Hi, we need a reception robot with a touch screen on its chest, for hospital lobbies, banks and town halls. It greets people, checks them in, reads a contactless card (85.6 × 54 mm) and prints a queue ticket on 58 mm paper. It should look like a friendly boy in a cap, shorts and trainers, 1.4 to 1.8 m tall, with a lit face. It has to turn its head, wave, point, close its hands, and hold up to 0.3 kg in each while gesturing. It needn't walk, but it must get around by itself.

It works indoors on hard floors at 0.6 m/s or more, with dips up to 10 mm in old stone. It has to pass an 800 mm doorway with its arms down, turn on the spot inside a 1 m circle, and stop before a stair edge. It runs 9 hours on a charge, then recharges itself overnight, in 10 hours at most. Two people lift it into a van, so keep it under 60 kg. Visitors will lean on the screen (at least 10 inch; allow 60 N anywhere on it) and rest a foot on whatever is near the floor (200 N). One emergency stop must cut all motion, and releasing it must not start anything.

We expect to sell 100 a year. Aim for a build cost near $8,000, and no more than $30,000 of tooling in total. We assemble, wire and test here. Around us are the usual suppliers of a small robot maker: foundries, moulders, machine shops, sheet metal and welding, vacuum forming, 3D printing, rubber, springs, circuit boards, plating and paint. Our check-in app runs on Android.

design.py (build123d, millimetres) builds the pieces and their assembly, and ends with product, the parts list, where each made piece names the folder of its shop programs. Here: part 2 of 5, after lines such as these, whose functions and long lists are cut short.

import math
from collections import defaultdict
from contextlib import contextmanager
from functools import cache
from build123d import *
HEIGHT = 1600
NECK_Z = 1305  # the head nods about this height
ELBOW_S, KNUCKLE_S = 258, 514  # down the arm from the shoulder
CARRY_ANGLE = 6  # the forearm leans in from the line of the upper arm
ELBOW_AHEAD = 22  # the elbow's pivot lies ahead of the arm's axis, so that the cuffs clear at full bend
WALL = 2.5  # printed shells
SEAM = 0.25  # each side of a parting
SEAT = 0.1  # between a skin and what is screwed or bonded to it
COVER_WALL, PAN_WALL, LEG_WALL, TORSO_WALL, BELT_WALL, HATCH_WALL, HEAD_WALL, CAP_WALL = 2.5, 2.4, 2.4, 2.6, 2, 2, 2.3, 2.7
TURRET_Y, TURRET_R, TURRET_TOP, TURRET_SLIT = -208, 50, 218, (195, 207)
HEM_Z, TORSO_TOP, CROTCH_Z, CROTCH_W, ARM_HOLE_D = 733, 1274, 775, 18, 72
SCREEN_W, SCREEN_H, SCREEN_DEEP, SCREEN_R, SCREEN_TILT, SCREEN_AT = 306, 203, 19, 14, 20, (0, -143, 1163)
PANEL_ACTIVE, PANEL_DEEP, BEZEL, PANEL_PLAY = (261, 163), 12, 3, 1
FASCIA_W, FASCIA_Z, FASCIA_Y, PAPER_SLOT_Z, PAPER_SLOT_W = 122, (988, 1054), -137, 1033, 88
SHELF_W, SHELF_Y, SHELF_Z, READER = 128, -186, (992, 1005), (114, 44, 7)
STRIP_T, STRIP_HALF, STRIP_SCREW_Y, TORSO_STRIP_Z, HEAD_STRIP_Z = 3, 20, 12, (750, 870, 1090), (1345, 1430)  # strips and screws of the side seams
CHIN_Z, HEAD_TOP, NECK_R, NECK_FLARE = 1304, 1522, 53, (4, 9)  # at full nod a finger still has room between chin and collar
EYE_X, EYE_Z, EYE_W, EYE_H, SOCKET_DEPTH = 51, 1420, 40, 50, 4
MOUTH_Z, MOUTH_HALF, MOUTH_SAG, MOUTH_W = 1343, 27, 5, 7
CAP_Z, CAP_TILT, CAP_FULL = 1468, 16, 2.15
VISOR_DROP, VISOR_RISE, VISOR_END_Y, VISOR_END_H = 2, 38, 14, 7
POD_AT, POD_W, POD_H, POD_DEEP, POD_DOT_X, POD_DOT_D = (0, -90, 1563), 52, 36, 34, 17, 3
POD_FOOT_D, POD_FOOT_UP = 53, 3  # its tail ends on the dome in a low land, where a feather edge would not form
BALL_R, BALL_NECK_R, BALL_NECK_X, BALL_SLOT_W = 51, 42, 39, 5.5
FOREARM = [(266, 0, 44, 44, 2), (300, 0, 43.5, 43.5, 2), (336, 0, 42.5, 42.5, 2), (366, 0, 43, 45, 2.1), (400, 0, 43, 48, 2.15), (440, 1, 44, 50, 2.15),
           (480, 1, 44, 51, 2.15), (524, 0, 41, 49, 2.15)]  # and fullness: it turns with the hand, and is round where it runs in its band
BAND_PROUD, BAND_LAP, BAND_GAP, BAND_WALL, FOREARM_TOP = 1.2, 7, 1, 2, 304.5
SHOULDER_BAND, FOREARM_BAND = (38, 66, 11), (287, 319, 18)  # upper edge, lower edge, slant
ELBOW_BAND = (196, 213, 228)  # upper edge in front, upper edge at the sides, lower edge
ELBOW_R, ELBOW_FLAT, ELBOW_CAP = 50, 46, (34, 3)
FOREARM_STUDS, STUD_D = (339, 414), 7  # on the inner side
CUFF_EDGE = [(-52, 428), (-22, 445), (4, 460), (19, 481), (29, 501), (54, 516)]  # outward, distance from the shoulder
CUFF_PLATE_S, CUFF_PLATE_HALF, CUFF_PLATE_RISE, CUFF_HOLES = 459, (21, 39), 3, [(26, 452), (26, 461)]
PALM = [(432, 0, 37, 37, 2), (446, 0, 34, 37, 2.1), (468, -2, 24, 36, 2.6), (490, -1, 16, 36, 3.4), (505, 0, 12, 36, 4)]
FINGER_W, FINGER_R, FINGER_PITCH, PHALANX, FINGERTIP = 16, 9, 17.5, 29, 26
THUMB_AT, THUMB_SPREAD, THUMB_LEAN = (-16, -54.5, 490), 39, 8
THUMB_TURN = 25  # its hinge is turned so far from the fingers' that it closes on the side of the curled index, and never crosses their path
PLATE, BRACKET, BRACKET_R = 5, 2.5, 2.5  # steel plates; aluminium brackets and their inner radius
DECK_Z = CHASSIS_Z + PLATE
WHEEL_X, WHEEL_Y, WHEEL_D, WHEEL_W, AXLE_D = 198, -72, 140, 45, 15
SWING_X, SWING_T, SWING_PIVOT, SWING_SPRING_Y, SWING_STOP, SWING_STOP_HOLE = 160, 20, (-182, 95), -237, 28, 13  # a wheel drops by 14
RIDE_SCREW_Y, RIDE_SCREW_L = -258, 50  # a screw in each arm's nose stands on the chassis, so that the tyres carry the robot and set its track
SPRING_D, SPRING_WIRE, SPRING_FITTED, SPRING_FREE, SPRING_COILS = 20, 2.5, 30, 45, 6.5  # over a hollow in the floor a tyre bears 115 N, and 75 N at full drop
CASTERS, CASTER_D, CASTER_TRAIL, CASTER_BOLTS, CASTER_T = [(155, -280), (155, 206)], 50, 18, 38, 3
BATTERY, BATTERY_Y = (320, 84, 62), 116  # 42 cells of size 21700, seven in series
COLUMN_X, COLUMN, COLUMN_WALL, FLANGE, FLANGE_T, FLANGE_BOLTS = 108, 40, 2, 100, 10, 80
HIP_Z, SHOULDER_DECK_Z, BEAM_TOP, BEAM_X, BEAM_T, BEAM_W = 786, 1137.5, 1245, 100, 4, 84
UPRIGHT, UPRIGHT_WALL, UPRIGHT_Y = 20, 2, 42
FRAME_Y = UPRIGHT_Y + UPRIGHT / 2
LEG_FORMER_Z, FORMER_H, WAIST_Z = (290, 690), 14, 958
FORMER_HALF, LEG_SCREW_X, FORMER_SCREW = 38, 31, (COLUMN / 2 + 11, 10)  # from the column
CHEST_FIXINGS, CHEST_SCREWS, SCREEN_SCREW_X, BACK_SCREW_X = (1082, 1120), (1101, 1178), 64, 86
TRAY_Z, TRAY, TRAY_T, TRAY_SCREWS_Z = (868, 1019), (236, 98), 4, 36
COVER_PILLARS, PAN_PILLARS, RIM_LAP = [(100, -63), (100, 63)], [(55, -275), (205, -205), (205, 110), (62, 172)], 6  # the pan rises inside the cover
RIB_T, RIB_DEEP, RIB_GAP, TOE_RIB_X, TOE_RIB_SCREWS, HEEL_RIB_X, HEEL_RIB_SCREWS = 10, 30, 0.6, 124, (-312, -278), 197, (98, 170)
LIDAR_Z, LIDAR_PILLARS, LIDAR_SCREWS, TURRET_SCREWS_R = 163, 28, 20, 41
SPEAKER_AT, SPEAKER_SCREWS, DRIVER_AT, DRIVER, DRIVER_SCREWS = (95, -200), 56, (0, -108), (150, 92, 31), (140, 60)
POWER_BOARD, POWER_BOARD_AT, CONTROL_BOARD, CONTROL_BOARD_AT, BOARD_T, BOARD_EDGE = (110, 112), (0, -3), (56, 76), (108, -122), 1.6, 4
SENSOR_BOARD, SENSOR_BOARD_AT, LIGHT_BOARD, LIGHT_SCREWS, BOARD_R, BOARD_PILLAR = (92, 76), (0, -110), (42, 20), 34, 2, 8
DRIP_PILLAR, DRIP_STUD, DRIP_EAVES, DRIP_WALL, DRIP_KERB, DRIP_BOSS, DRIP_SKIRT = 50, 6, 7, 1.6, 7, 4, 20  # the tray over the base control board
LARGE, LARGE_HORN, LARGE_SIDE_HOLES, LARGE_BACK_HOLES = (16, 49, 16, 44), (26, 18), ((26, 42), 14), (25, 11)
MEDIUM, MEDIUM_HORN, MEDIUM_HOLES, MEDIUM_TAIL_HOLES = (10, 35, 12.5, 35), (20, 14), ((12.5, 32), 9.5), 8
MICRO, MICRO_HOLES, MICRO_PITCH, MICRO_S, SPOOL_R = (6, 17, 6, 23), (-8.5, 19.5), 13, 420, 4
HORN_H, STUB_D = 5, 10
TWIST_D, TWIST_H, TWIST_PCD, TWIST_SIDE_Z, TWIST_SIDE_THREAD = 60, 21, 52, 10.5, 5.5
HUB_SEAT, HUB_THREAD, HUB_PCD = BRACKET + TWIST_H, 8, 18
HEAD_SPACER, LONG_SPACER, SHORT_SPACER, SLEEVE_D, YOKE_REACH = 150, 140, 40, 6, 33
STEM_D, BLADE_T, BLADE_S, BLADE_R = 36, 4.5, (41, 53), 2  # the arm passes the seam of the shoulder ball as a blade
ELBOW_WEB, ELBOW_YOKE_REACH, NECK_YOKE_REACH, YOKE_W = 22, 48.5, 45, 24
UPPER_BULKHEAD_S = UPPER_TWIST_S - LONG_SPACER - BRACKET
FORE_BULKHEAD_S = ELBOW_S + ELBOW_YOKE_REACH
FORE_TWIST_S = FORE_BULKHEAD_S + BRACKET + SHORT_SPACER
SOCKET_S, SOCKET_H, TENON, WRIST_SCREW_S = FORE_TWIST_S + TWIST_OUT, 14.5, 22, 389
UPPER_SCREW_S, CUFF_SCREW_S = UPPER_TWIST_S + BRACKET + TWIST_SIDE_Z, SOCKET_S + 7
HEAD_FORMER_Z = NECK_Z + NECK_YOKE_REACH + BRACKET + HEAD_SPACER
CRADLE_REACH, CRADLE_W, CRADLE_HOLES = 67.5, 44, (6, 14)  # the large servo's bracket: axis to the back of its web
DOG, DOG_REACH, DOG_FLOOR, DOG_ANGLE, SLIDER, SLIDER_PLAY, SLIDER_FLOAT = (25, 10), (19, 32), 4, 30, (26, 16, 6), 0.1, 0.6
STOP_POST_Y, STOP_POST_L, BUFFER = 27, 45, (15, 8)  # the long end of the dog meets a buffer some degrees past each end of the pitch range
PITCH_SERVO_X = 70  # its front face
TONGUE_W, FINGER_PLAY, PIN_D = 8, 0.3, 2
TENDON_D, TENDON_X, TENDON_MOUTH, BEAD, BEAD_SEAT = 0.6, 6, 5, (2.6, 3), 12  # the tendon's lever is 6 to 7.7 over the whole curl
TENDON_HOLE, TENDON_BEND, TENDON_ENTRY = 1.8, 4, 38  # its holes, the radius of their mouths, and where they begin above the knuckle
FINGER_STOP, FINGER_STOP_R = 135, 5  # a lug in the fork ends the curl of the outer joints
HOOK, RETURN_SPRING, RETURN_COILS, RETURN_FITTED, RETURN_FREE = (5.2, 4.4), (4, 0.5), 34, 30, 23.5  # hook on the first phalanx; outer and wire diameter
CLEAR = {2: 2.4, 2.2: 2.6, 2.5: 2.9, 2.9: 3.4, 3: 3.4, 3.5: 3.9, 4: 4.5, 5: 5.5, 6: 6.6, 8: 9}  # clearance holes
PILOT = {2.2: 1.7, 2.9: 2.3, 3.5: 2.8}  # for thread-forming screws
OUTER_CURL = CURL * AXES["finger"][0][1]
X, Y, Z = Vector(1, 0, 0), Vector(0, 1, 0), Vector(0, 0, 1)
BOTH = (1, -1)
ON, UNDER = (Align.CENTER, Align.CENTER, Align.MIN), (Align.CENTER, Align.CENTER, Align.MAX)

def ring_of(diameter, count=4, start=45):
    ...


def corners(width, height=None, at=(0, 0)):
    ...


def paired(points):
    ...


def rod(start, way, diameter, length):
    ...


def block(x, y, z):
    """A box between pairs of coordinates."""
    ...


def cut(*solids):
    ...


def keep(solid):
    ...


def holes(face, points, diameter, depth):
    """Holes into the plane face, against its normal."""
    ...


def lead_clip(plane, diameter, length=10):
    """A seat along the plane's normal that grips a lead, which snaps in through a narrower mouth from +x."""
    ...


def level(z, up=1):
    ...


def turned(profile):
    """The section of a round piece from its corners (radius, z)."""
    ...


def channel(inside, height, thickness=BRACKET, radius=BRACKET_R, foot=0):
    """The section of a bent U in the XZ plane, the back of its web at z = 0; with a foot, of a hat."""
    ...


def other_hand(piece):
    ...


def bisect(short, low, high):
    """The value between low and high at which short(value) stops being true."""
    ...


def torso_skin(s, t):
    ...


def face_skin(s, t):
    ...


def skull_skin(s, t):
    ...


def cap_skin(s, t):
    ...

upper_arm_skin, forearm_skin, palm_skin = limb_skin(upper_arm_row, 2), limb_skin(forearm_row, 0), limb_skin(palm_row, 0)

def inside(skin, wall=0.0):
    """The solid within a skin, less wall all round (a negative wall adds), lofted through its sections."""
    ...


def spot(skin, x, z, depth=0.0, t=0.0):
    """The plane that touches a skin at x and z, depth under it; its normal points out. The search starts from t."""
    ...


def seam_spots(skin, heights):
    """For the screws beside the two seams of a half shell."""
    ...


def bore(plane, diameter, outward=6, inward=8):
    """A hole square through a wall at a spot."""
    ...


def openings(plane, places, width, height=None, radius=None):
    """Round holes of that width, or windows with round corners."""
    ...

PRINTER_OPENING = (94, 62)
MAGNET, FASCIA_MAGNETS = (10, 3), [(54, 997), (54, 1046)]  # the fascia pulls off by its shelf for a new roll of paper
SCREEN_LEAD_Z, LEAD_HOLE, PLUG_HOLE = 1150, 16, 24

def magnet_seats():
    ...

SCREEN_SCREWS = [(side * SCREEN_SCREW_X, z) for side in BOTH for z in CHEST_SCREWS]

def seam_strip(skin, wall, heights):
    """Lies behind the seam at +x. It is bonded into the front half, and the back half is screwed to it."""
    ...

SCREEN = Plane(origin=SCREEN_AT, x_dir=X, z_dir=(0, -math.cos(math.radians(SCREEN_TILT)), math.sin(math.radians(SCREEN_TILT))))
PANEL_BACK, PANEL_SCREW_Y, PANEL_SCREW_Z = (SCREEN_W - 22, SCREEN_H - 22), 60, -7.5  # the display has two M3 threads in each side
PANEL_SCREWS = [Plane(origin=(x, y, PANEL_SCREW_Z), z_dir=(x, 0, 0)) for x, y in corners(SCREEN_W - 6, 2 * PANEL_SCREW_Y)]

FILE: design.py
def screen_seats():
    return [Plane(origin=spot(torso_skin, x, z).origin - Y * 6, x_dir=X, z_dir=-Y) for x, z in SCREEN_SCREWS]


def make_screen_housing():
    """In the screen's own plane."""
    flat = SCREEN.location.inverse()
    with BuildPart() as part:
        with BuildSketch():
            RectangleRounded(SCREEN_W, SCREEN_H, SCREEN_R)
        extrude(amount=-SCREEN_DEEP)
        fillet(part.edges().group_by(Axis.Z)[0], 6)
        fillet(part.edges().group_by(Axis.Z)[-1], 1.5)
        with BuildSketch(level(-SCREEN_DEEP)):  # the neck that meets the chest
            RectangleRounded(190, 150, 20)
            RectangleRounded(190 - 2 * WALL, 150 - 2 * WALL, 20 - WALL, mode=Mode.SUBTRACT)
        extrude(amount=-36)
        add([flat * rod(p.origin + Y * 12, -Y, 13, 70) & block((-99, 99), (-99, 99), (-99, -SCREEN_DEEP + 1)) for p in screen_seats()])
        cut(flat * inside(torso_skin, -SEAT))
        with BuildSketch():
            RectangleRounded(SCREEN_W - 2 * BEZEL, SCREEN_H - 2 * BEZEL, SCREEN_R - BEZEL)
        extrude(amount=-3, mode=Mode.SUBTRACT)
        with BuildSketch():
            RectangleRounded(SCREEN_W - 18, SCREEN_H - 18, 6)
        extrude(amount=WALL - SCREEN_DEEP, mode=Mode.SUBTRACT)
        with BuildSketch():
            RectangleRounded(96, 110, 12)
        extrude(amount=-SCREEN_DEEP, mode=Mode.SUBTRACT)
        for p in PANEL_SCREWS:
            grip = abs(p.origin.X) - PANEL_BACK[0] / 2 - SEAT
            add(bore(p, 8, 0, grip))
            cut(bore(p, CLEAR[3], 0, grip), bore(p, 6.4, 4, 0))
        for p in screen_seats():
            cut(flat * rod(p.origin, Y, CLEAR[3.5], 20), flat * rod(p.origin, -Y, 8, 50))
    return part.part


MICROPHONE_Z, MICROPHONE_HOLES, MICROPHONE = 1044, (13.5, 27, 40.5), (70, 3, 8)
FASCIA_BUTTON, NAIL_NOTCH, SHELF_BEVEL = (11, 7), (12, 2, 5), 4  # a stud in a round recess between the holes; the notch under the paper slot
LIP_Y = -124.5
READER_Y = SHELF_Y + 5 + READER[1] / 2
READER_LEAD = (43, READER_Y + READER[1] / 2, SHELF_Z[1] - READER[2] / 2 - 1)


def make_printer_fascia():
    face = Plane(origin=(0, FASCIA_Y, 0), x_dir=X, z_dir=-Y)
    with BuildPart() as part:
        with BuildSketch(face):
            with Locations((0, sum(FASCIA_Z) / 2)):
                RectangleRounded(FASCIA_W, FASCIA_Z[1] - FASCIA_Z[0], 5)
        extrude(amount=-25)
        fillet(part.edges().group_by(Axis.Y)[0], 2.5)
        with BuildSketch(level(SHELF_Z[0])):
            with Locations((0, SHELF_Y)):
                RectangleRounded(SHELF_W, 72, 4, align=(Align.CENTER, Align.MIN))
        extrude(amount=SHELF_Z[1] - SHELF_Z[0])
        with BuildSketch(Plane.YZ), Locations((SHELF_Y, SHELF_Z[0])):
            RegularPolygon(SHELF_BEVEL, 4)
        extrude(amount=SHELF_W, both=True, mode=Mode.SUBTRACT)
        cut(inside(torso_skin, -SEAT))
        wide, sill = PRINTER_OPENING[0] / 2 - 2 * SEAM, (sum(FASCIA_Z) - PRINTER_OPENING[1]) / 2 + SEAM  # lips in the printer's opening carry and centre it
        add([block((-36, 36), (FASCIA_Y + 4, LIP_Y), (sill, sill + 3)), *(block((side * wide, side * (wide - 2.4)), (FASCIA_Y + 4, LIP_Y), (1012, 1036)) for side in BOTH)])
        with Locations((0, READER_Y, SHELF_Z[1])):
            Box(READER[0] + 2 * SEAM, READER[1] + 2 * SEAM, READER[2], align=UNDER, mode=Mode.SUBTRACT)
        cut(rod(READER_LEAD, Y, 6, 40))
        cut(block((-PAPER_SLOT_W / 2, PAPER_SLOT_W / 2), (FASCIA_Y, -100), (PAPER_SLOT_Z - 2, PAPER_SLOT_Z + 2)))
        cut(block((-PAPER_SLOT_W / 2, PAPER_SLOT_W / 2), (FASCIA_Y, FASCIA_Y + 3), (PAPER_SLOT_Z - 15, PAPER_SLOT_Z)))
        holes(face, [(side * x, MICROPHONE_Z) for side in BOTH for x in MICROPHONE_HOLES], 3, 20)
        holes(face, [(0, MICROPHONE_Z)], FASCIA_BUTTON[0], 2)
        add(rod((0, FASCIA_Y, MICROPHONE_Z), Y, FASCIA_BUTTON[1], 2))
        with Locations((0, FASCIA_Y, PAPER_SLOT_Z - 17)):
            Box(*NAIL_NOTCH, align=(Align.CENTER, Align.MIN, Align.CENTER), mode=Mode.SUBTRACT)
        with Locations((0, FASCIA_Y + 5, MICROPHONE_Z)):
            Box(MICROPHONE[0] + 22, 20, MICROPHONE[2] + 1, align=(Align.CENTER, Align.MIN, Align.CENTER), mode=Mode.SUBTRACT)
        cut(*[bore(p, MAGNET[0] + 2 * SEAM, outward=MAGNET[1], inward=1) for p in magnet_seats()])
    return part.part


# ================================================================ head

CAP_AT = Pos(0, 0, CAP_Z) * Rot(-CAP_TILT, 0, 0)
HEAD_SCREW_X, HEAD_SCREW_Z, CAP_SCREW, EYE_BACK_Y, MOUTH_BACK_Y, CAP_CAMERA_D = 68, 1511, (30, 106), -78, -86, 14


def mouth_shape(play=0.0):
    with BuildSketch(Plane.XZ) as shape:
        with BuildLine():
            smile = ThreePointArc((-MOUTH_HALF, MOUTH_Z + MOUTH_SAG), (0, MOUTH_Z), (MOUTH_HALF, MOUTH_Z + MOUTH_SAG))
        SlotArc(smile, MOUTH_W - 2 * play)
    return shape.sketch


def eye_shape(sides=BOTH, grow=0.0):
    with BuildSketch(Plane.XZ) as shape:
        with Locations([(side * EYE_X, EYE_Z) for side in sides]):
            Ellipse(EYE_W / 2 + grow, EYE_H / 2 + grow)
    return shape.sketch


def head_screws(skin):
    return [spot(skin, side * HEAD_SCREW_X, HEAD_SCREW_Z, -SEAT) for side in BOTH]


def skull_screws():
    return head_screws(skull_skin) + seam_spots(skull_skin, HEAD_STRIP_Z)


def cap_screws():
    """In the cap's own frame."""
    return [spot(cap_skin, side * CAP_SCREW[0], CAP_SCREW[1], -SEAT, side * 0.85) for side in BOTH]


def make_face_shell():
    with BuildPart() as part:
        add(inside(face_skin))
        keep(block((-200, 200), (-200, -SEAM), (CHIN_Z, HEAD_TOP)))
        cut(inside(face_skin, HEAD_WALL))
        extrude(eye_shape() + mouth_shape(), amount=200, dir=-Y, mode=Mode.SUBTRACT)
        cut(*[bore(p, CLEAR[2.9]) for p in head_screws(face_skin)])
    return part.part


def make_skull():
    with BuildPart() as part:
        add(inside(skull_skin))
        keep(block((-200, 200), (SEAM, 200), (CHIN_Z, HEAD_TOP)))
        cut(inside(skull_skin, HEAD_WALL))
        cut(*[bore(p, CLEAR[2.9]) for p in skull_screws()])
    return part.part


def make_head_seam_strip():
    return seam_strip(skull_skin, HEAD_WALL, HEAD_STRIP_Z)


def light_window(pane, flange, x, z, back, room):
    """A window that fills its opening in the face, on a flange behind it that carries a light board."""
    with BuildPart() as part:
        extrude(flange, amount=200, dir=-Y)
        keep(inside(face_skin, HEAD_WALL + SEAT))
        add(extrude(pane, amount=200, dir=-Y, mode=Mode.PRIVATE) & inside(face_skin, -0.4))
        cut(block((-200, 200), (back, 50), (0, HEIGHT)))
        cut(block((x - 13, x + 13), (back - room, back), (z - 9, z + 9)))
        cut(*[rod((x + side * LIGHT_SCREWS / 2, back, z), -Y, PILOT[2.2], 6) for side in BOTH])
    return part.part


def make_left_eye():
    return light_window(eye_shape([1], -SEAM), eye_shape([1], 3.5), EYE_X, EYE_Z, EYE_BACK_Y, 10)


def make_right_eye():
    return other_hand(make_left_eye())


def make_mouth():
    with BuildSketch(Plane.XZ) as flange:
        with Locations((0, MOUTH_Z + 3)):
            RectangleRounded(2 * MOUTH_HALF + 14, 23, 5)
    return light_window(mouth_shape(SEAM), flange.sketch, 0, MOUTH_Z + 3, MOUTH_BACK_Y, 8)


def cap_lead_hole():
    return spot(cap_skin, 0, (CAP_AT.inverse() * Pos(POD_AT[0], POD_AT[1] - 16, POD_AT[2])).position.Z)


def make_cap():
    with BuildPart() as part:
        add(inside(cap_skin))
        keep(block((-200, 200), (-200, 200), (0, 200)))
        cut(inside(cap_skin, CAP_WALL))
        cut(bore(cap_lead_hole(), LEAD_HOLE), *[bore(p, CLEAR[2.9]) for p in cap_screws()])
    return part.part


def make_visor():
    with BuildPart() as part:
        with BuildSketch(Plane.YZ):
            Polygon((-170, -VISOR_DROP), (VISOR_END_Y, -VISOR_DROP), (VISOR_END_Y, VISOR_END_H), (-134, VISOR_RISE), (-170, VISOR_RISE), align=None)
        extrude(amount=200, both=True)
        keep(inside(cap_skin, -SEAT - WALL))
        cut(inside(cap_skin, -SEAT))
    return part.part


def make_camera_pod():
    face = Plane(origin=Vector(POD_AT) - Y * POD_DEEP, x_dir=X, z_dir=-Y)
    with BuildPart() as part:
        for back, size in ((0, 0.5), (2, 0.72), (7, 0.9), (16, 1), (60, 1)):
            with BuildSketch(face.offset(-back)):
                Ellipse(size * POD_W / 2, size * POD_H / 2)
        loft(ruled=True)
        cut(CAP_AT * inside(cap_skin, -SEAT))
        feather = block((-POD_W, POD_W), (0, POD_W), (-POD_DEEP, POD_DEEP)) - rod((0, POD_FOOT_UP, -POD_DEEP), Z, POD_FOOT_D, 2 * POD_DEEP)
        cut(CAP_AT * cap_lead_hole().location * feather)
        holes(face, [(0, 0)], CAP_CAMERA_D + 0.4, 8)
        holes(face, paired([(POD_DOT_X, 0)]), POD_DOT_D, 4)
        holes(face, [(0, 0)], 10, 40)
    return part.part


def make_head_former():
    top = HEAD_SCREW_Z + 7
    with BuildPart() as part:
        for skin in (face_skin, skull_skin):
            for p in head_screws(skin):
                reach = Vector(p.origin.X, p.origin.Y, 0)
                spoke = Plane(origin=(0, 0, 0), x_dir=reach, z_dir=Z)
                tip = spoke * block((reach.length - 22, 200), (-5, 5), (HEAD_FORMER_Z, top))
                add([tip & inside(skin, HEAD_WALL + SEAT), spoke * block((33, reach.length - 20), (-2.5, 2.5), (HEAD_FORMER_Z, top - 4))])
                cut(bore(p, PILOT[2.9], inward=14))
        with Locations((0, 0, HEAD_FORMER_Z)):
            Cylinder(40, 4, align=ON)
        for p in cap_screws():
            p = Plane(CAP_AT * p.location)
            post = rod(p.origin - p.z_dir * (CAP_WALL + 3 * SEAT), -p.z_dir, 9, 100) & block((-99, 99), (-99, 200), (HEAD_FORMER_Z, HEIGHT))
            foot = p.origin - p.z_dir * ((p.origin.Z - HEAD_FORMER_Z - 2) / p.z_dir.Z)
            add([post, Plane(origin=(0, 0, 0), x_dir=(foot.X, foot.Y, 0), z_dir=Z) * block((30, math.hypot(foot.X, foot.Y) + 8), (-7, 7), (HEAD_FORMER_Z, HEAD_FORMER_Z + 4))])
            cut(bore(p, PILOT[2.9], inward=14))
        holes(level(HEAD_FORMER_Z + 4), ring_of(TWIST_PCD), CLEAR[4], 4)
        holes(level(HEAD_FORMER_Z + 4), [(0, 0)], 30, 4)
    return part.part


def make_neck_sleeve():
    foot, top = TORSO_TOP - 4 - NECK_Z, 26
    with BuildPart() as part:
        Sphere(NECK_R)
        Cylinder(NECK_R, -foot, align=UNDER)
        with BuildSketch(Plane.XZ):
            with BuildLine():
                waist, rim = (NECK_R, TORSO_TOP + NECK_FLARE[1] - NECK_Z), (NECK_R + NECK_FLARE[0], TORSO_TOP - NECK_Z)
                TangentArc(waist, rim, tangent=(0, -1))
                Polyline(rim, (rim[0], foot), (NECK_R - 1, foot), (NECK_R - 1, waist[1]), waist)
            make_face()
        revolve(axis=Axis.Z)
        keep(block((-99, 99), (-99, 99), (foot, top)))
        Sphere(NECK_R - WALL, mode=Mode.SUBTRACT)
        Cylinder(NECK_R - WALL, 60, align=UNDER, mode=Mode.SUBTRACT)
        add(block((-14, 14), (MEDIUM[1], NECK_R - 2.4), (-6, 6)))  # screwed to the tail of the pitch servo
        for side in BOTH:
            cut(rod((side * MEDIUM_TAIL_HOLES, MEDIUM[1], 0), Y, CLEAR[2.5], 30), rod((side * MEDIUM_TAIL_HOLES, MEDIUM[1] + 4, 0), Y, 5.6, 30))
    return part.part


# ================================================================ arm shells, for the left arm: the shoulder at the origin, x outward

BALL_BOSSES, ELBOW_BOSSES, BOSS_D = [(-27, 26), (-27, -26)], [(-35, 14), (35, 14)], 7.5
BALL_SLOT = (-27, 147)  # angles from straight down; no finger goes into this slit
BAND_BORE, BAND_DRAFT, BAND_FLOOR_X = 73, 5, 8  # the forearm band has a floor on its outer side only, and its bore widens from there
SHELL_LEAD_IN = 1  # the upper arm's mouth, for the elbow band's spigot
ARM_LEAD_R, ARM_LEAD_D, ARM_PLUG_HOLE = 24, 10, (18, 14)  # a lead is laid into a notch of each bulkhead; its plug passes the floor of the band


def fan(span, width, radius=90):
    """A sector about the y axis."""
    angles = [math.radians(span[0] + (span[1] - span[0]) * k / 4) for k in range(5)]
    corners_ = [(0, -width / 2, 0), *((radius * math.sin(a), -width / 2, -radius * math.cos(a)) for a in angles)]
    return Solid.extrude(Face(Wire.make_polygon(corners_)), Y * width)


def ball_body(wall):
    radius, neck = BALL_R - wall, BALL_NECK_R - wall
    blend = math.radians(24)
    with BuildPart() as part:
        with BuildSketch():
            with BuildLine():
                waist, end = (-radius * math.sin(blend), radius * math.cos(blend)), -BALL_NECK_X - bool(wall)
                ThreePointArc((radius, 0), (0, radius), waist)
                Polyline(waist, (-BALL_NECK_X + 7, neck), (end, neck), (end, 0), (radius, 0))
            make_face()
        revolve(axis=Axis.X)
    return part.part


def half_of(outer, room, bosses, facing, posts=(), seat=0, size=3):
    """The front (facing -1) or back half of a shell: screws from behind draw the two together, and hold the back half on a servo by its posts."""
    with BuildPart() as part:
        add(outer)
        cut(room)
        add([rod((x, -60, z), Y, BOSS_D, 120) & outer for x, z in bosses])
        add([rod((x, seat, z), Y, 9, 60) & outer for x, z in posts if facing > 0])
        keep(block((-99, 99), (0, facing * 99), (-99, 99)))
        for x, z in bosses:
            cut(*([rod((x, 0, z), Y, CLEAR[2.9], 60), rod((x, 5, z), Y, 6, 60)] if facing > 0 else [rod((x, 0, z), -Y, PILOT[2.9], 11)]))
        for x, z in posts if facing > 0 else ():
            cut(rod((x, seat, z), Y, CLEAR[size], 60), rod((x, seat + 4, z), Y, 6.4, 60))
    return part.part


def shoulder_ball(facing):
    posts = [(-LARGE_BACK_HOLES[0], side * LARGE_BACK_HOLES[1]) for side in BOTH]
    with BuildPart() as part:
        add(half_of(ball_body(0), ball_body(WALL), BALL_BOSSES, facing, posts, LARGE[3] / 2))
        cut(fan(BALL_SLOT, BALL_SLOT_W) - rod((0, -50, 0), Y, 88, 100))
    return part.part


def make_left_shoulder_front():
    return shoulder_ball(-1)


def make_left_shoulder_back():
    return shoulder_ball(1)


def make_right_shoulder_front():
    return other_hand(shoulder_ball(-1))


def make_right_shoulder_back():
    return other_hand(shoulder_ball(1))


def slab(first, last, slant):
    """What lies between two distances from the shoulder, cut higher on the outside by the slant."""
    rise = 99 * math.tan(math.radians(slant))
    corners_ = [(-99, -99, -first - rise), (99, -99, -first + rise), (99, -99, -last + rise), (-99, -99, -last - rise)]
    return Solid.extrude(Face(Wire.make_polygon(corners_)), Y * 198)


def past_arch(gap=0.0):
    """What lies below the arched upper edge of the elbow band."""
    front, sides, _ = ELBOW_BAND
    with BuildPart() as part:
        with BuildSketch(Plane.YZ):
            with BuildLine():
                ThreePointArc((-62, gap - front + 4), (0, gap - sides), (62, gap - front + 4))
                Polyline((62, gap - front + 4), (62, -300), (-62, -300), (-62, gap - front + 4))
            make_face()
        extrude(amount=99, both=True)
    return part.part


def make_shoulder_band():
    top, bottom, slant = SHOULDER_BAND
    with BuildPart() as part:
        add(inside(upper_arm_skin, -BAND_PROUD))
        keep(slab(top, bottom, slant))
        add(rod((0.4, 0, -top), -Z, 86.6, 60) & slab(bottom - 2, bottom + BAND_LAP, slant))
        Sphere(BALL_R + 1.5, mode=Mode.SUBTRACT)
        cut(rod((0, 0, 0), -Z, 78, UPPER_BULKHEAD_S - BRACKET), rod((0, 0, -UPPER_BULKHEAD_S), -Z, 81, 40))
        holes(level(0), [(0, 0)], STEM_D + 1, 99)
        floor = level(BRACKET - UPPER_BULKHEAD_S)
        holes(floor, ring_of(TWIST_PCD), SLEEVE_D + 0.2, BRACKET)  # steel sleeves take the pull of the spacers' screws
        extrude(openings(floor, [(-ARM_LEAD_R, 0)], *ARM_PLUG_HOLE, 3), amount=-BRACKET, mode=Mode.SUBTRACT)
    return part.part


def make_upper_arm_shell():
    with BuildPart() as part:
        add(inside(upper_arm_skin))
        keep(slab(SHOULDER_BAND[1] + SEAT, 225, SHOULDER_BAND[2]))
        cut(past_arch(SEAT), inside(upper_arm_skin, WALL))
        mouth = part.faces().sort_by(lambda face: face.bounding_box().max.Z)[0]
        chamfer(mouth.inner_wires()[0].edges(), SHELL_LEAD_IN)
    return part.part


def side_screws(s):
    """Where a shell is screwed on at s: on the outer and the inner side."""
    return [Plane(origin=way * (TWIST_D / 2 + 5.5) - Z * s, z_dir=way) for way in (X, -X)]


def side_bosses(s, skin):
    for p in side_screws(s):
        add(rod(p.origin - p.z_dir * 6.5, p.z_dir, 10, 40) & inside(skin, 1))
    cut(rod((0, 0, 10 - s), -Z, TWIST_D + 0.1, 20))
    for p in side_screws(s):
        cut(rod(p.origin, -p.z_dir, CLEAR[3], 7), rod(p.origin, p.z_dir, 6.4, 40))


def make_left_elbow_band():
    front, sides, bottom = ELBOW_BAND
    with BuildPart() as part:
        add(inside(upper_arm_skin, -BAND_PROUD))
        keep(past_arch())
        keep(block((-99, 99), (-99, 99), (-bottom, 0)))
        add(rod((1, 0, -front + 12), -Z, 97.4, sides - front + 14) & past_arch(BAND_LAP))
        cut(rod((1, 0, 0), -Z, 92, bottom - 4), rod((0, 0, 0), -Z, 76, 300))
        revolve(turned([(42, -bottom), (57, -bottom), (57, 6 - bottom)]), Axis.Z, mode=Mode.SUBTRACT)  # a bevel for the forearm at full bend
        side_bosses(UPPER_SCREW_S, upper_arm_skin)
    return part.part


def make_right_elbow_band():
    return other_hand(make_left_elbow_band())


def elbow_body(wall):
    with BuildPart() as part:
        add(Solid.make_sphere(ELBOW_R - wall, Plane.YZ))
        keep(block((wall - ELBOW_FLAT, 99), (-99, 99), (-99, 99)))
        if not wall:
            add(rod((-ELBOW_FLAT, 0, 0), -X, *ELBOW_CAP))
            fillet(part.edges().group_by(Axis.X)[0], 2)
    return part.part


def elbow_ball(facing):
    """The elbow's centre at the origin."""
    posts = [(side * MEDIUM_TAIL_HOLES, 0) for side in BOTH]
    with BuildPart() as part:
        add(half_of(elbow_body(0), elbow_body(WALL), ELBOW_BOSSES, facing, posts, MEDIUM[1] - ELBOW_AHEAD, 2.5))
        keep(block((-99, 99), (-99, 99), (-42, ELBOW_S - ELBOW_BAND[2] - 2 * SEAM)))
        cut(block((-27, 27), (-29, 29), (-60, -25)))  # the yoke swings here
        if facing < 0:
            cut(block((-60, -ELBOW_FLAT + 5), (-17.5, -7), (2, 9)))
        else:
            cut(block((-27, 27), (0, 60), (-60, -32)))  # room for a finger above the forearm's shell and bulkhead
    return part.part


def make_left_elbow_front():
    return elbow_ball(-1)


def make_left_elbow_back():
    return elbow_ball(1)


def make_right_elbow_front():
    return other_hand(elbow_ball(-1))


def make_right_elbow_back():
    return other_hand(elbow_ball(1))


def carried(side):
    """From the line of the upper arm to that of the forearm."""
    return Pos(0, 0, -FORE_BULKHEAD_S) * Rot(0, side * CARRY_ANGLE, 0) * Pos(0, 0, FORE_BULKHEAD_S)


def band_well(first, last, wall=0):
    """The drafted well of the forearm band between two distances from the shoulder."""
    radius = lambda s: BAND_BORE / 2 + wall + (FORE_BULKHEAD_S - BRACKET - s) * math.tan(math.radians(BAND_DRAFT))
    return Solid.make_cone(radius(last), radius(first), last - first, level(-last))


def forearm_band_socket():
    """The room above the band's floor, in which the elbow lies."""
    with BuildPart() as part:
        with Locations((carried(1).inverse() * Pos(0, 0, -ELBOW_S)).position):
            Sphere(ELBOW_R + 1, rotation=(90, 0, 0))
        add(band_well(ELBOW_S, FORE_BULKHEAD_S - BRACKET))
    return part.part


def make_forearm_band():
    """A skirt of soft rubber over the top of the forearm shell, which gives way to a finger between it and the elbow."""
    top, bottom, slant = FOREARM_BAND
    (first, _, upper, *_), (last, _, lower, *_) = FOREARM[0], FOREARM[2]
    cone = lambda grow: Solid.make_cone(lower + grow, upper + grow, last - first, level(-last))
    with BuildPart() as part:
        add(cone(BAND_GAP + BAND_WALL) & slab(top, bottom, slant))
        cut(cone(BAND_GAP) & slab(top + BAND_WALL, KNUCKLE_S, slant) & block((-99, 99), (-99, 99), (-top, -KNUCKLE_S)))
        add(band_well(top, FORE_BULKHEAD_S, BAND_WALL) & block((BAND_FLOOR_X, 99), (-99, 99), (0, -KNUCKLE_S)))
        cut(forearm_band_socket(), block((-28, 28), (-YOKE_W / 2 - 1, YOKE_W / 2 + 1), (-KNUCKLE_S, 0)))
        holes(level(BRACKET - FORE_BULKHEAD_S), ring_of(TWIST_PCD), SLEEVE_D, BRACKET)
    return part.part


def make_left_forearm_shell():
    with BuildPart() as part:
        add(inside(forearm_skin))
        keep(slab(FOREARM_TOP, 600, 0))
        cut(inside(forearm_skin, WALL))
        with BuildSketch(Plane.XZ):
            with BuildLine():
                edge = [(x, -s) for x, s in CUFF_EDGE]
                Spline(*edge)
                Polyline(edge[-1], (edge[-1][0], -600), (edge[0][0], -600), edge[0])
            make_face()
        extrude(amount=99, both=True, mode=Mode.SUBTRACT)
        for angle in (45, -45):  # four ribs steady it on the palm's carrier
            add(Rot(0, 0, angle) * block((-1.5, 1.5), (-60, 60), (-CARRIER_S, -PALM[0][0])) & inside(forearm_skin, 1))
        cut(rod((0, 0, 0), -Z, 2 * (CARRIER_R + SEAM), KNUCKLE_S))
        side_bosses(CUFF_SCREW_S, forearm_skin)
        with Locations([forearm_skin(bisect(lambda s: forearm_skin(s, 0).Z < -at, 0, 1), -0.5) - X * (STUD_D / 2 - 2) for at in FOREARM_STUDS]):
            Sphere(STUD_D / 2, rotation=(0, 90, 0))
        cut(rod((0, 0, -WRIST_SCREW_S), Y, 8, 60), *[rod((x, 0, -s), -Y, 2.5, 70) for x, s in CUFF_HOLES])
    return part.part


def make_right_forearm_shell():
    return other_hand(make_left_forearm_shell())


def make_cuff_plate():
    with BuildPart() as part:
        with BuildSketch(Plane.YZ):
            with Locations((0, -CUFF_PLATE_S)):
                Ellipse(*CUFF_PLATE_HALF)
        extrude(amount=70)
        keep(inside(forearm_skin, -CUFF_PLATE_RISE))
        cut(inside(forearm_skin, -SEAT))
    return part.part


# ================================================================ hand, for the left arm: the palm faces -x

FINGERS = dict(zip(("index", "middle", "ring", "little"), ((k - 1.5) * FINGER_PITCH for k in range(4))))
CARRIER_R, CARRIER_S, CARRIER_WALL_X = 37.5, SOCKET_S + SOCKET_H, -2
CARRIER_SHELF = (14, 2.5)  # width and thickness of the shelf that backs the servos' lower lugs against the pull of the tendons
CONNECTOR, CONNECTOR_X, CONNECTOR_Y, WRIST_PLUG = (12, 13, 7), 21, -15, (8.8, 7.4)  # the hand plugs itself in as its tenon goes home
# The hand's lead lies round the forearm's bearing housing as a hairpin, between a fixed ring above and the brim of the wrist socket below.
# Each grips one end; the bend between them rolls by half the hand's angle. Angles are counted from the outer side toward the back
LOOP_D, LOOP_R, LOOP_H, LOOP_START, LOOP_BEND, LOOP_END = 3, 35.5, 20, -10, 65, -90
LOOP_S, LOOP_ROOM_R, LOOP_WALL = FORE_TWIST_S + BRACKET, (TWIST_D / 2 + 0.8, 39), 1.8

def digit_frame(digit, side=1):
    """A digit hangs along -z from its knuckle, which turns about y, and curls toward -x."""
    if digit == "thumb":
        left = Plane(Pos(THUMB_AT[0], THUMB_AT[1], -THUMB_AT[2]) * Rot(-THUMB_SPREAD, 0, 0) * Rot(0, THUMB_LEAN, 0) * Rot(0, 0, -THUMB_TURN))
        return Plane(*(Vector(side * v.X, v.Y, v.Z) for v in (left.origin, left.x_dir, left.z_dir)))
    return Plane(origin=(0, FINGERS[digit], -KNUCKLE_S), x_dir=side * X, z_dir=Z)


def micro_frame(k, side=1):
    return Plane(origin=(side * CARRIER_WALL_X, (k - 2) * MICRO_PITCH, -MICRO_S), x_dir=Z, z_dir=-side * X)


def tendon_way(low, high, upper_turn=40):
    """The tendon's hole between two heights. Its mouths are rounded for the angles by which the tendon turns there."""
    r, turns = TENDON_HOLE / 2, ((low, -1, math.radians(40)), (high, 1, math.radians(upper_turn)))
    throats = [(r, z - way * TENDON_BEND * math.sin(a)) for z, way, a in turns]
    lips = [(r + TENDON_BEND * (1 - math.cos(a)), z) for z, _, a in turns]
    with BuildPart() as part:
        with BuildSketch(Plane.XZ):
            with BuildLine():
                Line(*throats)
                for throat, lip, (_, way, _) in zip(throats, lips, turns):
                    TangentArc(throat, lip, tangent=(0, way))
                Polyline(lips[0], (lips[0][0], low - 1), (0, low - 1), (0, high + 1), (lips[1][0], high + 1), lips[1])
            make_face()
        revolve(axis=Axis.Z)
    return Pos(-TENDON_X, 0, 0) * part.part


def on_loop(angle, z=0):
    """A plane on the line of the hand's lead, with x outward."""
    out = X.rotate(Axis.Z, angle)
    return Plane(origin=out * LOOP_R + Z * z, x_dir=out, z_dir=Z)


def loop_slot(angle, span, low, high):
    """Where the lead curves through the ring or the brim."""
    return on_loop(angle) * block((-2.9, 6), span, (low, high))


def make_lead_ring():
    """Lies on the servo's side of the forearm's twist plate, round the spacers. It has a clip for the left arm and one for the right."""
    clip = LOOP_H / 2 - BRACKET
    with BuildPart() as part:
        Cylinder(LOOP_ROOM_R[1] - 0.5, LOOP_WALL, align=UNDER)
        Cylinder(19, LOOP_WALL, align=UNDER, mode=Mode.SUBTRACT)
        cut(block((0, 99), (-MEDIUM[2] - 0.5, MEDIUM[2] + 0.5), (-9, 0)))
        holes(level(0), ring_of(TWIST_PCD), 8.6, LOOP_WALL)
        for side in BOTH:
            angle = side * (90 + LOOP_START)
            add([on_loop(angle) * block((-7, -2.9), (-3.2, 3.2), (0, -clip)), on_loop(angle) * block((-7, 2.4), (-3.2, 3.2), (1.5 - clip, -1.5 - clip))])
            lead_clip(on_loop(angle, -clip), LOOP_D, 4)
            cut(loop_slot(angle, (-side * 2, side * 9), -LOOP_WALL, 0))
    return part.part


def make_wrist_socket():
    """Its cup covers the bearing retainer and the screw heads, and its brim carries the hand's lead. It has a collar for the plug of either hand."""
    (inner, outer), brim, clip = LOOP_ROOM_R, LOOP_S + LOOP_H + LOOP_D / 2 + SEAM - SOCKET_S, LOOP_S + 1.5 * LOOP_H - SOCKET_S
    with BuildPart() as part:
        revolve(turned([(0, 0), (inner, 0), (inner, brim), (outer, brim), (outer, brim + LOOP_WALL), (inner + 1.6, brim + LOOP_WALL), (inner + 1.6, LOOP_WALL), (0, LOOP_WALL)]), Axis.Z)
        cut(loop_slot(-LOOP_END, (-9, 9), brim, brim + LOOP_WALL))
        add(on_loop(-LOOP_END) * block((-6, 2.4), (-3.2, 3.2), (clip - 1.5, clip + 1.5)))
        lead_clip(on_loop(-LOOP_END, clip), LOOP_D, 4)
        with BuildSketch(level(LOOP_WALL)), Locations(paired([(CONNECTOR_X, -CONNECTOR_Y)])):
            Rectangle(WRIST_PLUG[0] + 3.6, WRIST_PLUG[1] + 3)
            Rectangle(WRIST_PLUG[0] + 0.6, WRIST_PLUG[1] + 0.6, mode=Mode.SUBTRACT)
        extrude(amount=6)
        with BuildSketch():
            RectangleRounded(TENON + 8, TENON + 8, 5)
        extrude(amount=SOCKET_H)
        add(block((-TWIST_D, TWIST_D), (-4.5, 4.5), (0, SOCKET_H - 2)) & rod((0, 0, 0), Z, TWIST_D, SOCKET_H))  # ears for the forearm shell
        cut(*[rod(way * TWIST_D / 2 + Z * (CUFF_SCREW_S - SOCKET_S), -way, PILOT[2.9], 10) for way in (X, -X)])
        with Locations((0, 0, BRACKET)):
            Box(TENON + 0.3, TENON + 0.3, SOCKET_H, align=ON, mode=Mode.SUBTRACT)
        chamfer(part.faces().sort_by(Axis.Z)[-1].inner_wires()[0].edges(), 0.8)
        holes(level(BRACKET), ring_of(HUB_PCD), CLEAR[3], BRACKET)
        cut(rod((0, -TENON, WRIST_SCREW_S - SOCKET_S), Y, CLEAR[2.9], 2 * TENON))
    return part.part


def make_left_palm():
    bore_r, slot = CARRIER_R - 2, TONGUE_W / 2 + FINGER_PLAY
    half = 1.5 * FINGER_PITCH + FINGER_W / 2 + 0.75
    top, foot = -CARRIER_S, -PALM[0][0]
    thumb = digit_frame("thumb")
    with BuildPart() as part:
        add(inside(palm_skin))
        cut(inside(palm_skin, 2.5) & block((-99, 99), (-99, 99), (TENDON_ENTRY - KNUCKLE_S, 0)))
        with BuildSketch(Plane.XZ):
            with Locations((0, -KNUCKLE_S)):
                SlotCenterPoint((0, 5), (0, 0), 2 * FINGER_R)
        extrude(amount=half, both=True)
        add([thumb * block((-FINGER_R, FINGER_R), (-FINGER_W / 2, FINGER_W / 2), (0, TENDON_ENTRY)), thumb * rod((0, -FINGER_W / 2, 0), Y, 2 * FINGER_R, FINGER_W)])
        # the carrier of the five servos, inside the cuff
        add(rod((0, 0, top), -Z, 2 * CARRIER_R, top - foot + 1) - rod((0, 0, top - 3), -Z, 2 * bore_r, 99) - block((-99, CARRIER_WALL_X), (-99, 99), (top - 3, foot + 0.5)))
        add(block((CARRIER_WALL_X, CARRIER_WALL_X + 5), (-bore_r - 1, bore_r + 1), (top - 1, foot)))
        add(block((CARRIER_WALL_X, CARRIER_WALL_X + 5 + CARRIER_SHELF[0]), (-99, 99), (foot, foot + CARRIER_SHELF[1])) & rod((0, 0, top), -Z, 2 * (bore_r + 1), 99))
        cut(block((-9, 14.5), (-2.5 * MICRO_PITCH, 2.5 * MICRO_PITCH), (-MICRO_S - MICRO[0] - 0.2, -MICRO_S + MICRO[1] + 0.2)))
        add(block((-TENON / 2, TENON / 2), (-TENON / 2, TENON / 2), (top, -SOCKET_S - BRACKET - 2.2)))
        cut(rod((0, -TENON, -WRIST_SCREW_S), Y, PILOT[2.9], 2 * TENON))
        extrude(openings(level(top), [(CONNECTOR_X, CONNECTOR_Y)], CONNECTOR[0] + 2 * SEAT, CONNECTOR[1] + 2 * SEAT, 2), amount=-3, mode=Mode.SUBTRACT)
        for k in range(5):
            holes(micro_frame(k), [(x, 0) for x in MICRO_HOLES], PILOT[2.2], 5)
        for digit in ("thumb", *FINGERS):
            at = digit_frame(digit)
            cut(at * block((-13, 13), (-slot, slot), (-20, FINGER_R + FINGER_PLAY)))
            cut(at * tendon_way(FINGER_R + FINGER_PLAY, TENDON_ENTRY, 85 if digit == "thumb" else 40), at * rod((HOOK[0], 0, 0), Z, 5.2, TENDON_ENTRY + 1))
            add(at * rod((HOOK[0], -3.5, HOOK[1] + RETURN_FITTED + 1), Y, 2, 7))
        cut(rod((0, -half, -KNUCKLE_S), Y, PIN_D - 0.05, 2 * half), thumb * rod((0, -FINGER_W / 2 - 1, 0), Y, PIN_D - 0.05, FINGER_W + 2))
    return part.part


def make_right_palm():
    return other_hand(make_left_palm())


def tongue():
    """Cuts the upper end of a finger segment to the tongue that turns in the fork above it."""
    reach = FINGER_R + FINGER_PLAY
    for side in BOTH:
        cheek = (side * TONGUE_W / 2, side * FINGER_W)
        cut(rod((0, cheek[0], 0), side * Y, 2 * reach, FINGER_W), block((-12, 0), cheek, (-reach, 12)), block((0, 12), cheek, (-6, 12)))
    add(block((0, FINGER_R), (-TONGUE_W / 2, TONGUE_W / 2), (0, FINGER_R + FINGER_PLAY / 2)))  # this heel stops the joint when it is straight
    cut(block((-12, 12), (-2.1, 2.1), (-2, 12)) - rod((0, -3, 0), Y, 4.6, 6), block((-12, -3), (-2.1, 2.1), (-TENDON_MOUTH, 0)))
    cut(fan((-180, OUTER_CURL - FINGER_STOP), FINGER_W, 12) - rod((0, -FINGER_W, 0), Y, 2 * FINGER_STOP_R, 2 * FINGER_W))
    add(rod((HOOK[0], -3, HOOK[1] - 1), Y, 2, 6))
    cut(rod((0, -FINGER_W, 0), Y, PIN_D + 0.4, 2 * FINGER_W), tendon_way(reach - PHALANX, -TENDON_MOUTH))


def make_finger_segment():
    with BuildPart() as part:
        with BuildSketch(Plane.XZ):
            SlotCenterPoint((0, -PHALANX / 2), (0, 0), 2 * FINGER_R)
        extrude(amount=FINGER_W / 2, both=True)
        fillet(part.edges().filter_by(lambda e: abs(e.center().Y) > 1), 2.5)
        tongue()
        cut(block((-12, 12), (-TONGUE_W / 2 - FINGER_PLAY, TONGUE_W / 2 + FINGER_PLAY), (-60, FINGER_R + FINGER_PLAY - PHALANX)))
        lugs = fan((-177, -FINGER_STOP), TONGUE_W + 2, 12) - rod((0, -FINGER_W, 0), Y, 2 * (FINGER_STOP_R + FINGER_PLAY), 2 * FINGER_W)
        add(Pos(0, 0, -PHALANX) * (lugs - block((-12, 12), (-2.1, 2.1), (0, 12))))
        cut(rod((0, -FINGER_W, -PHALANX), Y, PIN_D - 0.05, 2 * FINGER_W), rod((HOOK[0], 0, 0), -Z, 1.8, PHALANX))
    return part.part


def make_fingertip():
    with BuildPart() as part:
        with BuildSketch(Plane.XZ):
            with BuildLine():
                ThreePointArc((-FINGER_R, 0), (0, FINGER_R), (FINGER_R, 0))
                Polyline((FINGER_R, 0), (FINGER_R, -FINGERTIP), (-2, -FINGERTIP), (-FINGER_R, 11 - FINGERTIP), (-FINGER_R, 0))
            make_face()
            fillet(vertices().filter_by(lambda v: v.Y < -1), 5)
        extrude(amount=FINGER_W / 2, both=True)
        fillet(part.edges().filter_by(lambda e: abs(e.center().Y) > 1), 2.5)
        tongue()
        cut(rod((3, -FINGER_W, 8 - FINGERTIP), Y, 2, 2 * FINGER_W))
        cut(rod((-TENDON_X, 0, -BEAD_SEAT), -Z, BEAD[0] + 0.4, FINGERTIP))  # for the bead on the tendon's end
    return part.part


def make_tendon_spool():
    with BuildPart() as part:
        revolve(turned([(2.35, 0), (SPOOL_R + 1.3, 0), (SPOOL_R + 1.3, 1.2), (SPOOL_R, 2), (SPOOL_R, 4), (SPOOL_R + 1.3, 4.8), (SPOOL_R + 1.3, 6),
                        (0, 6), (0, 3.5), (2.35, 3.5)]), Axis.Z)
        cut(rod((SPOOL_R, 0, 3), Z, 1.2, 4), rod((0, 0, 0), Z, CLEAR[2], 6))  # the tendon passes the flange, and is drawn taut and clamped under the screw
    return part.part


def make_finger_spring():
    with BuildPart() as part:
        Cylinder(RETURN_SPRING[0] / 2, RETURN_FITTED, align=ON)
        Cylinder(RETURN_SPRING[0] / 2 - RETURN_SPRING[1], RETURN_FITTED, align=ON, mode=Mode.SUBTRACT)
    return part.part

# ================================================================ frame and mechanism

SWING_INSIDE, SWING_BRACKET_Y, SWING_BRACKET_SCREWS, STEEL_T = 29, (-200, -146), (-190, -160), 3
SWING_GRIP = SWING_INSIDE + 2 * STEEL_T
STRAP_X, STRAP_Y, STRAP_W, BATTERY_LIP = BATTERY[0] / 2 + 17, BATTERY_Y + 4, 22, 12
BATTERY_PAD, PAD_GAP = (220, 20, 3), 2  # the strap squeezes its foam by a third
MOTOR_LEAD_D, MOTOR_LEAD_Z, NOTCH_X, NOTCH_HALF = 6, DECK_Z + 20, (112, SWING_X - 13), 11  # a hub motor's lead rises through this notch in a free bow
GUARD_WALL, GUARD_T, GUARD_SCREW_X, GUARD_POST_X = 1.6, 3, 104, (86, 94)
STRAP_H = BATTERY[2] + PAD_GAP + BRACKET
CHASSIS_EDGE = [(0, -296), (40, -298), (100, -333), (170, -331), (216, -280), (226, -200), (226, WHEEL_Y - 77), (SWING_X + 13, WHEEL_Y - 77),
                (SWING_X + 13, WHEEL_Y - 70), (SWING_X - 13, WHEEL_Y - 70), (NOTCH_X[1], WHEEL_Y - NOTCH_HALF), (NOTCH_X[0], WHEEL_Y - NOTCH_HALF),
                (NOTCH_X[0], WHEEL_Y + NOTCH_HALF), (NOTCH_X[1], WHEEL_Y + NOTCH_HALF), (SWING_X - 13, WHEEL_Y + 23), (SWING_X + 13, WHEEL_Y + 23),
                (SWING_X + 13, WHEEL_Y + 77), (224, WHEEL_Y + 77), (212, 180), (182, 238), (120, 238), (42, 172), (0, 172)]
CHASSIS_LEAD_HOLES = [(-40, -258), (40, -258), (0, 58), (-90, -110)]
RIB_SCREWS = paired([(TOE_RIB_X, y) for y in TOE_RIB_SCREWS] + [(HEEL_RIB_X, y) for y in HEEL_RIB_SCREWS])


def board_holes(size, at=(0, 0)):
    return corners(size[0] - 2 * BOARD_EDGE, size[1] - 2 * BOARD_EDGE, at)


def flange_bolts():
    return [p for side in BOTH for p in corners(FLANGE_BOLTS, at=(side * COLUMN_X, 0))]


def speaker_pillars():
    return paired(corners(SPEAKER_SCREWS, at=SPEAKER_AT)[::3])


def flat_plate(outline, thickness, drilled):
    """A plate from z = 0 up, with holes by diameter."""
    with BuildPart() as part:
        extrude(outline, amount=thickness, dir=Z)
        for diameter, points in drilled.items():
            holes(level(thickness), points, diameter, thickness)
    return part.part


def rounded_plate(width, height, radius):
    with BuildSketch() as outline:
        RectangleRounded(width, height, radius)
    return outline.sketch


def make_chassis():
    with BuildSketch() as outline:
        Polygon(*CHASSIS_EDGE, *[(-x, y) for x, y in CHASSIS_EDGE[-2:0:-1]], align=None)
        fillet(outline.vertices(), 3)
    return flat_plate(outline.sketch, PLATE, {
        3: board_holes(POWER_BOARD, POWER_BOARD_AT) + board_holes(CONTROL_BOARD, CONTROL_BOARD_AT) + board_holes(SENSOR_BOARD, SENSOR_BOARD_AT),
        4: paired(COVER_PILLARS + PAN_PILLARS + [(STRAP_X, STRAP_Y), (GUARD_SCREW_X, WHEEL_Y)]) + speaker_pillars() + corners(*DRIVER_SCREWS, DRIVER_AT),
        CLEAR[4]: corners(2 * LIDAR_PILLARS, at=(0, TURRET_Y)) + RIB_SCREWS,
        5: paired([(SWING_X, y) for y in SWING_BRACKET_SCREWS] + [p for at in CASTERS for p in corners(CASTER_BOLTS, at=at)]),
        8: paired([(SWING_X, SWING_SPRING_Y)]),
        CLEAR[8]: flange_bolts(),
        16: CHASSIS_LEAD_HOLES})


SWING_NOSE, SWING_HEEL = (DECK_Z + SPRING_FITTED, DECK_Z + SPRING_FITTED + 16), 88
SWING_EDGE = [(RIDE_SCREW_Y - 13, SWING_NOSE[0]), (-217, SWING_NOSE[0]), (-198, 82), (-140, 82), (-112, 54), (-56, 54), (-56, SWING_HEEL), (-98, SWING_HEEL), (-130, 109), (-196, 109),
              (-212, SWING_NOSE[1]), (RIDE_SCREW_Y - 13, SWING_NOSE[1])]
SWING_BORES = [(SWING_PIVOT, 14), ((SWING_PIVOT[0] + SWING_STOP, SWING_PIVOT[1]), SWING_STOP_HOLE), ((WHEEL_Y, WHEEL_D / 2), AXLE_D)]
SWING_BUSH_BORE = 10.07  # it closes by 0.024 as it is pressed in, and then runs 0.06 to 0.11 clear of an ISO 7379 shoulder
SWING_BUSH = [(SWING_BUSH_BORE / 2, 0), (6.7, 0), (7.025, 0.5), (7.025, 28.6), (SWING_BUSH_BORE / 2, 28.6)]
AXLE_FLAT = 6.5


def make_wheel_arm():
    with BuildPart() as part:
        with BuildSketch(Plane.YZ) as side_view:
            Polygon(*SWING_EDGE, align=None)
            fillet(side_view.vertices(), 5)
            for at, diameter in SWING_BORES:
                with Locations(at):
                    Circle(diameter / 2, mode=Mode.SUBTRACT)
        extrude(amount=SWING_T / 2, both=True)
        holes(level(SWING_NOSE[1]), [(0, SWING_SPRING_Y), (0, RIDE_SCREW_Y)], 8, SPRING_FITTED)
        holes(level(SWING_HEEL), [(0, WHEEL_Y)], 8, SWING_HEEL - WHEEL_D / 2)
    return part.part


def make_wheel_arm_bush():
    with BuildPart() as part:
        revolve(turned(SWING_BUSH), Axis.Z)
    return part.part


def make_wheel_arm_bracket():
    axis = SWING_PIVOT[1] - DECK_Z
    with BuildPart() as part:
        extrude(channel(SWING_INSIDE, axis + 13, STEEL_T, STEEL_T), amount=SWING_BRACKET_Y[1] - SWING_BRACKET_Y[0], dir=Y)
        fillet(part.edges().filter_by(Axis.X).group_by(Axis.Z)[-1], 5)
        holes(level(STEEL_T), [(0, y - SWING_BRACKET_Y[0]) for y in SWING_BRACKET_SCREWS], CLEAR[5], STEEL_T)
        pivot = Vector(0, SWING_PIVOT[0] - SWING_BRACKET_Y[0], axis)
        cut(rod(pivot - X * 30, X, 10, 60), rod(pivot + Y * SWING_STOP - X * 30, X, 6.2, 60))
    return part.part


def make_lead_guard():
    """Lines the notch of the chassis. The motor's lead snaps into its post, so that only the bow between post and axle moves."""
    (first, last), half = NOTCH_X, NOTCH_HALF - SEAM
    post, eye = sum(GUARD_POST_X) / 2, MOTOR_LEAD_Z - DECK_Z
    with BuildPart() as part:
        for grow, height in ((0, -PLATE - 1), (GUARD_WALL, GUARD_T)):
            with BuildSketch(), Locations((last, 0)):
                RectangleRounded(2 * (last - first - SEAM + grow), 2 * (half + grow), 3)
            extrude(amount=height)
        add([block((post, first), (-4.8, 4.8), (0, GUARD_T)), block(GUARD_POST_X, (-4.8, 4.8), (0, eye + MOTOR_LEAD_D / 2))])
        with BuildSketch(), Locations((last, 0)):
            SlotOverall(2 * (last - first - SEAM - GUARD_WALL), 2 * (half - GUARD_WALL))
        extrude(amount=2 * PLATE, both=True, mode=Mode.SUBTRACT)
        fillet([e for f in part.faces().filter_by(Plane.XY) if abs(f.center().Z) > 1 for w in f.inner_wires() for e in w.edges()], 1.2)
        keep(block((0, last), (-99, 99), (-99, 99)))
        holes(level(GUARD_T), [(GUARD_SCREW_X, 0)], CLEAR[4], GUARD_T)
        lead_clip(Plane(origin=(post, 0, eye), x_dir=Z, z_dir=X), MOTOR_LEAD_D)
    return part.part


def make_drip_tray():
    """Lies between the lace slots and the control board, and sheds over its outer edge into the wheel arm's slot."""
    width, depth = (size + 2 * DRIP_EAVES for size in CONTROL_BOARD)
    with BuildPart() as part:
        extrude(rounded_plate(width, depth, 4), amount=DRIP_KERB)
        with BuildSketch(level(DRIP_WALL)), Locations((DRIP_EAVES, 0)):
            RectangleRounded(width + 2 * (DRIP_EAVES - DRIP_WALL), depth - 2 * DRIP_WALL, 2)
        extrude(amount=DRIP_KERB, mode=Mode.SUBTRACT)
        add(block((width / 2 - DRIP_WALL, width / 2), (4 - depth / 2, depth / 2 - 4), (0, -DRIP_SKIRT)))
        with Locations(board_holes(CONTROL_BOARD)):
            Cylinder(4, DRIP_BOSS, align=ON)
        holes(level(DRIP_BOSS), board_holes(CONTROL_BOARD), CLEAR[3], DRIP_BOSS)
    return part.part


def make_wheel_spring():
    with BuildPart() as part:
        Cylinder(SPRING_D / 2, SPRING_FITTED, align=ON)
        Cylinder(SPRING_D / 2 - SPRING_WIRE, SPRING_FITTED, align=ON, mode=Mode.SUBTRACT)
    return part.part


def make_battery_tray():
    """Its length lies along y."""
    with BuildPart() as part:
        extrude(channel(BATTERY[1] + 2 * BRACKET_R, BATTERY_LIP), amount=STRAP_X + 8, both=True)
        holes(level(BRACKET), [(STRAP_Y - BATTERY_Y, side * STRAP_X) for side in BOTH], CLEAR[4], BRACKET)
    return part.part


def make_battery_strap():
    with BuildPart() as part:
        extrude(channel(BATTERY[0] + 2 * BRACKET_R, STRAP_H, foot=20), amount=STRAP_W / 2, both=True)
        holes(level(STRAP_H), paired([(STRAP_X, 0)]), CLEAR[4], BRACKET)
    return part.part


def make_lidar_plate():
    with BuildSketch() as outline:
        Circle(TURRET_R - WALL - 0.5)
    return flat_plate(outline.sketch, TRAY_T, {4: corners(2 * LIDAR_PILLARS), CLEAR[3]: corners(2 * LIDAR_SCREWS, 20) + ring_of(2 * TURRET_SCREWS_R, 2, 0), 12: [(0, 0)]})


COLUMN_L, COLUMN_LEAD_Z, COLUMN_LEAD_D, HIP_LEAD_D = HIP_Z - DECK_Z - 2 * FLANGE_T, 112, 25, 30
HUB, HUB_SCREWS = (88, 44, 20), 100


def square_tube(size, wall, length):
    with BuildPart() as part:
        with BuildSketch():
            RectangleRounded(size, size, 2 * wall)
            RectangleRounded(size - 2 * wall, size - 2 * wall, wall, mode=Mode.SUBTRACT)
        extrude(amount=length)
    return part.part


def make_leg_column():
    foot = DECK_Z + FLANGE_T
    with BuildPart() as part:
        add(square_tube(COLUMN, COLUMN_WALL, COLUMN_L))
        cut(*[rod((0, side * FORMER_SCREW[1], z - foot), X, PILOT[3.5], COLUMN) for z in LEG_FORMER_Z for side in BOTH])
        cut(rod((0, 0, COLUMN_LEAD_Z - foot), -X, COLUMN_LEAD_D, COLUMN))
    return part.part


def make_column_flange():
    return flat_plate(rounded_plate(FLANGE, FLANGE, 12), FLANGE_T, {8: corners(FLANGE_BOLTS), HIP_LEAD_D + 4: [(0, 0)]})


def make_hip_plate():
    return flat_plate(rounded_plate(2 * COLUMN_X + FLANGE + 4, 2 * FRAME_Y + 10, 15), PLATE, {CLEAR[8]: flange_bolts(), HIP_LEAD_D: paired([(COLUMN_X, 0)]), 4: paired([(HUB_SCREWS / 2, 0)])})


UPRIGHT_L = SHOULDER_DECK_Z - HIP_Z - 2 * PLATE
UPRIGHT_HOLES = sorted([z + side * TRAY_SCREWS_Z for z in TRAY_Z for side in BOTH] + [WAIST_Z, *CHEST_FIXINGS])
DOG_X, DECK_LEAD_X, DECK_LEAD_D = PITCH_SERVO_X + HORN_H, 83, 22
STOP_POSTS = [(DOG_X + DOG[1] / 2, side * STOP_POST_Y) for side in BOTH]
CRADLE_X, BEAM_FOOT, BEAM_SCREWS, NECK_LEAD_X = PITCH_SERVO_X - LARGE[3] / 2, 24, [(BEAM_X + 16, -20), (BEAM_X + 16, 20)], 41


def make_upright():
    with BuildPart() as part:
        add(square_tube(UPRIGHT, UPRIGHT_WALL, UPRIGHT_L))
        cut(*[rod((0, 0, z - HIP_Z - PLATE), -Y, PILOT[3.5], UPRIGHT) for z in UPRIGHT_HOLES])
    return part.part


def make_shoulder_deck():
    cradle = corners(2 * CRADLE_HOLES[1], 2 * CRADLE_HOLES[0], (CRADLE_X, 0))
    return flat_plate(rounded_plate(2 * (BEAM_X + BEAM_FOOT + 2), 2 * FRAME_Y + 10, 8), PLATE, {4: paired(cradle + STOP_POSTS), 5: paired(BEAM_SCREWS), 36: [(0, 0)], DECK_LEAD_D: paired([(DECK_LEAD_X, 0)])})
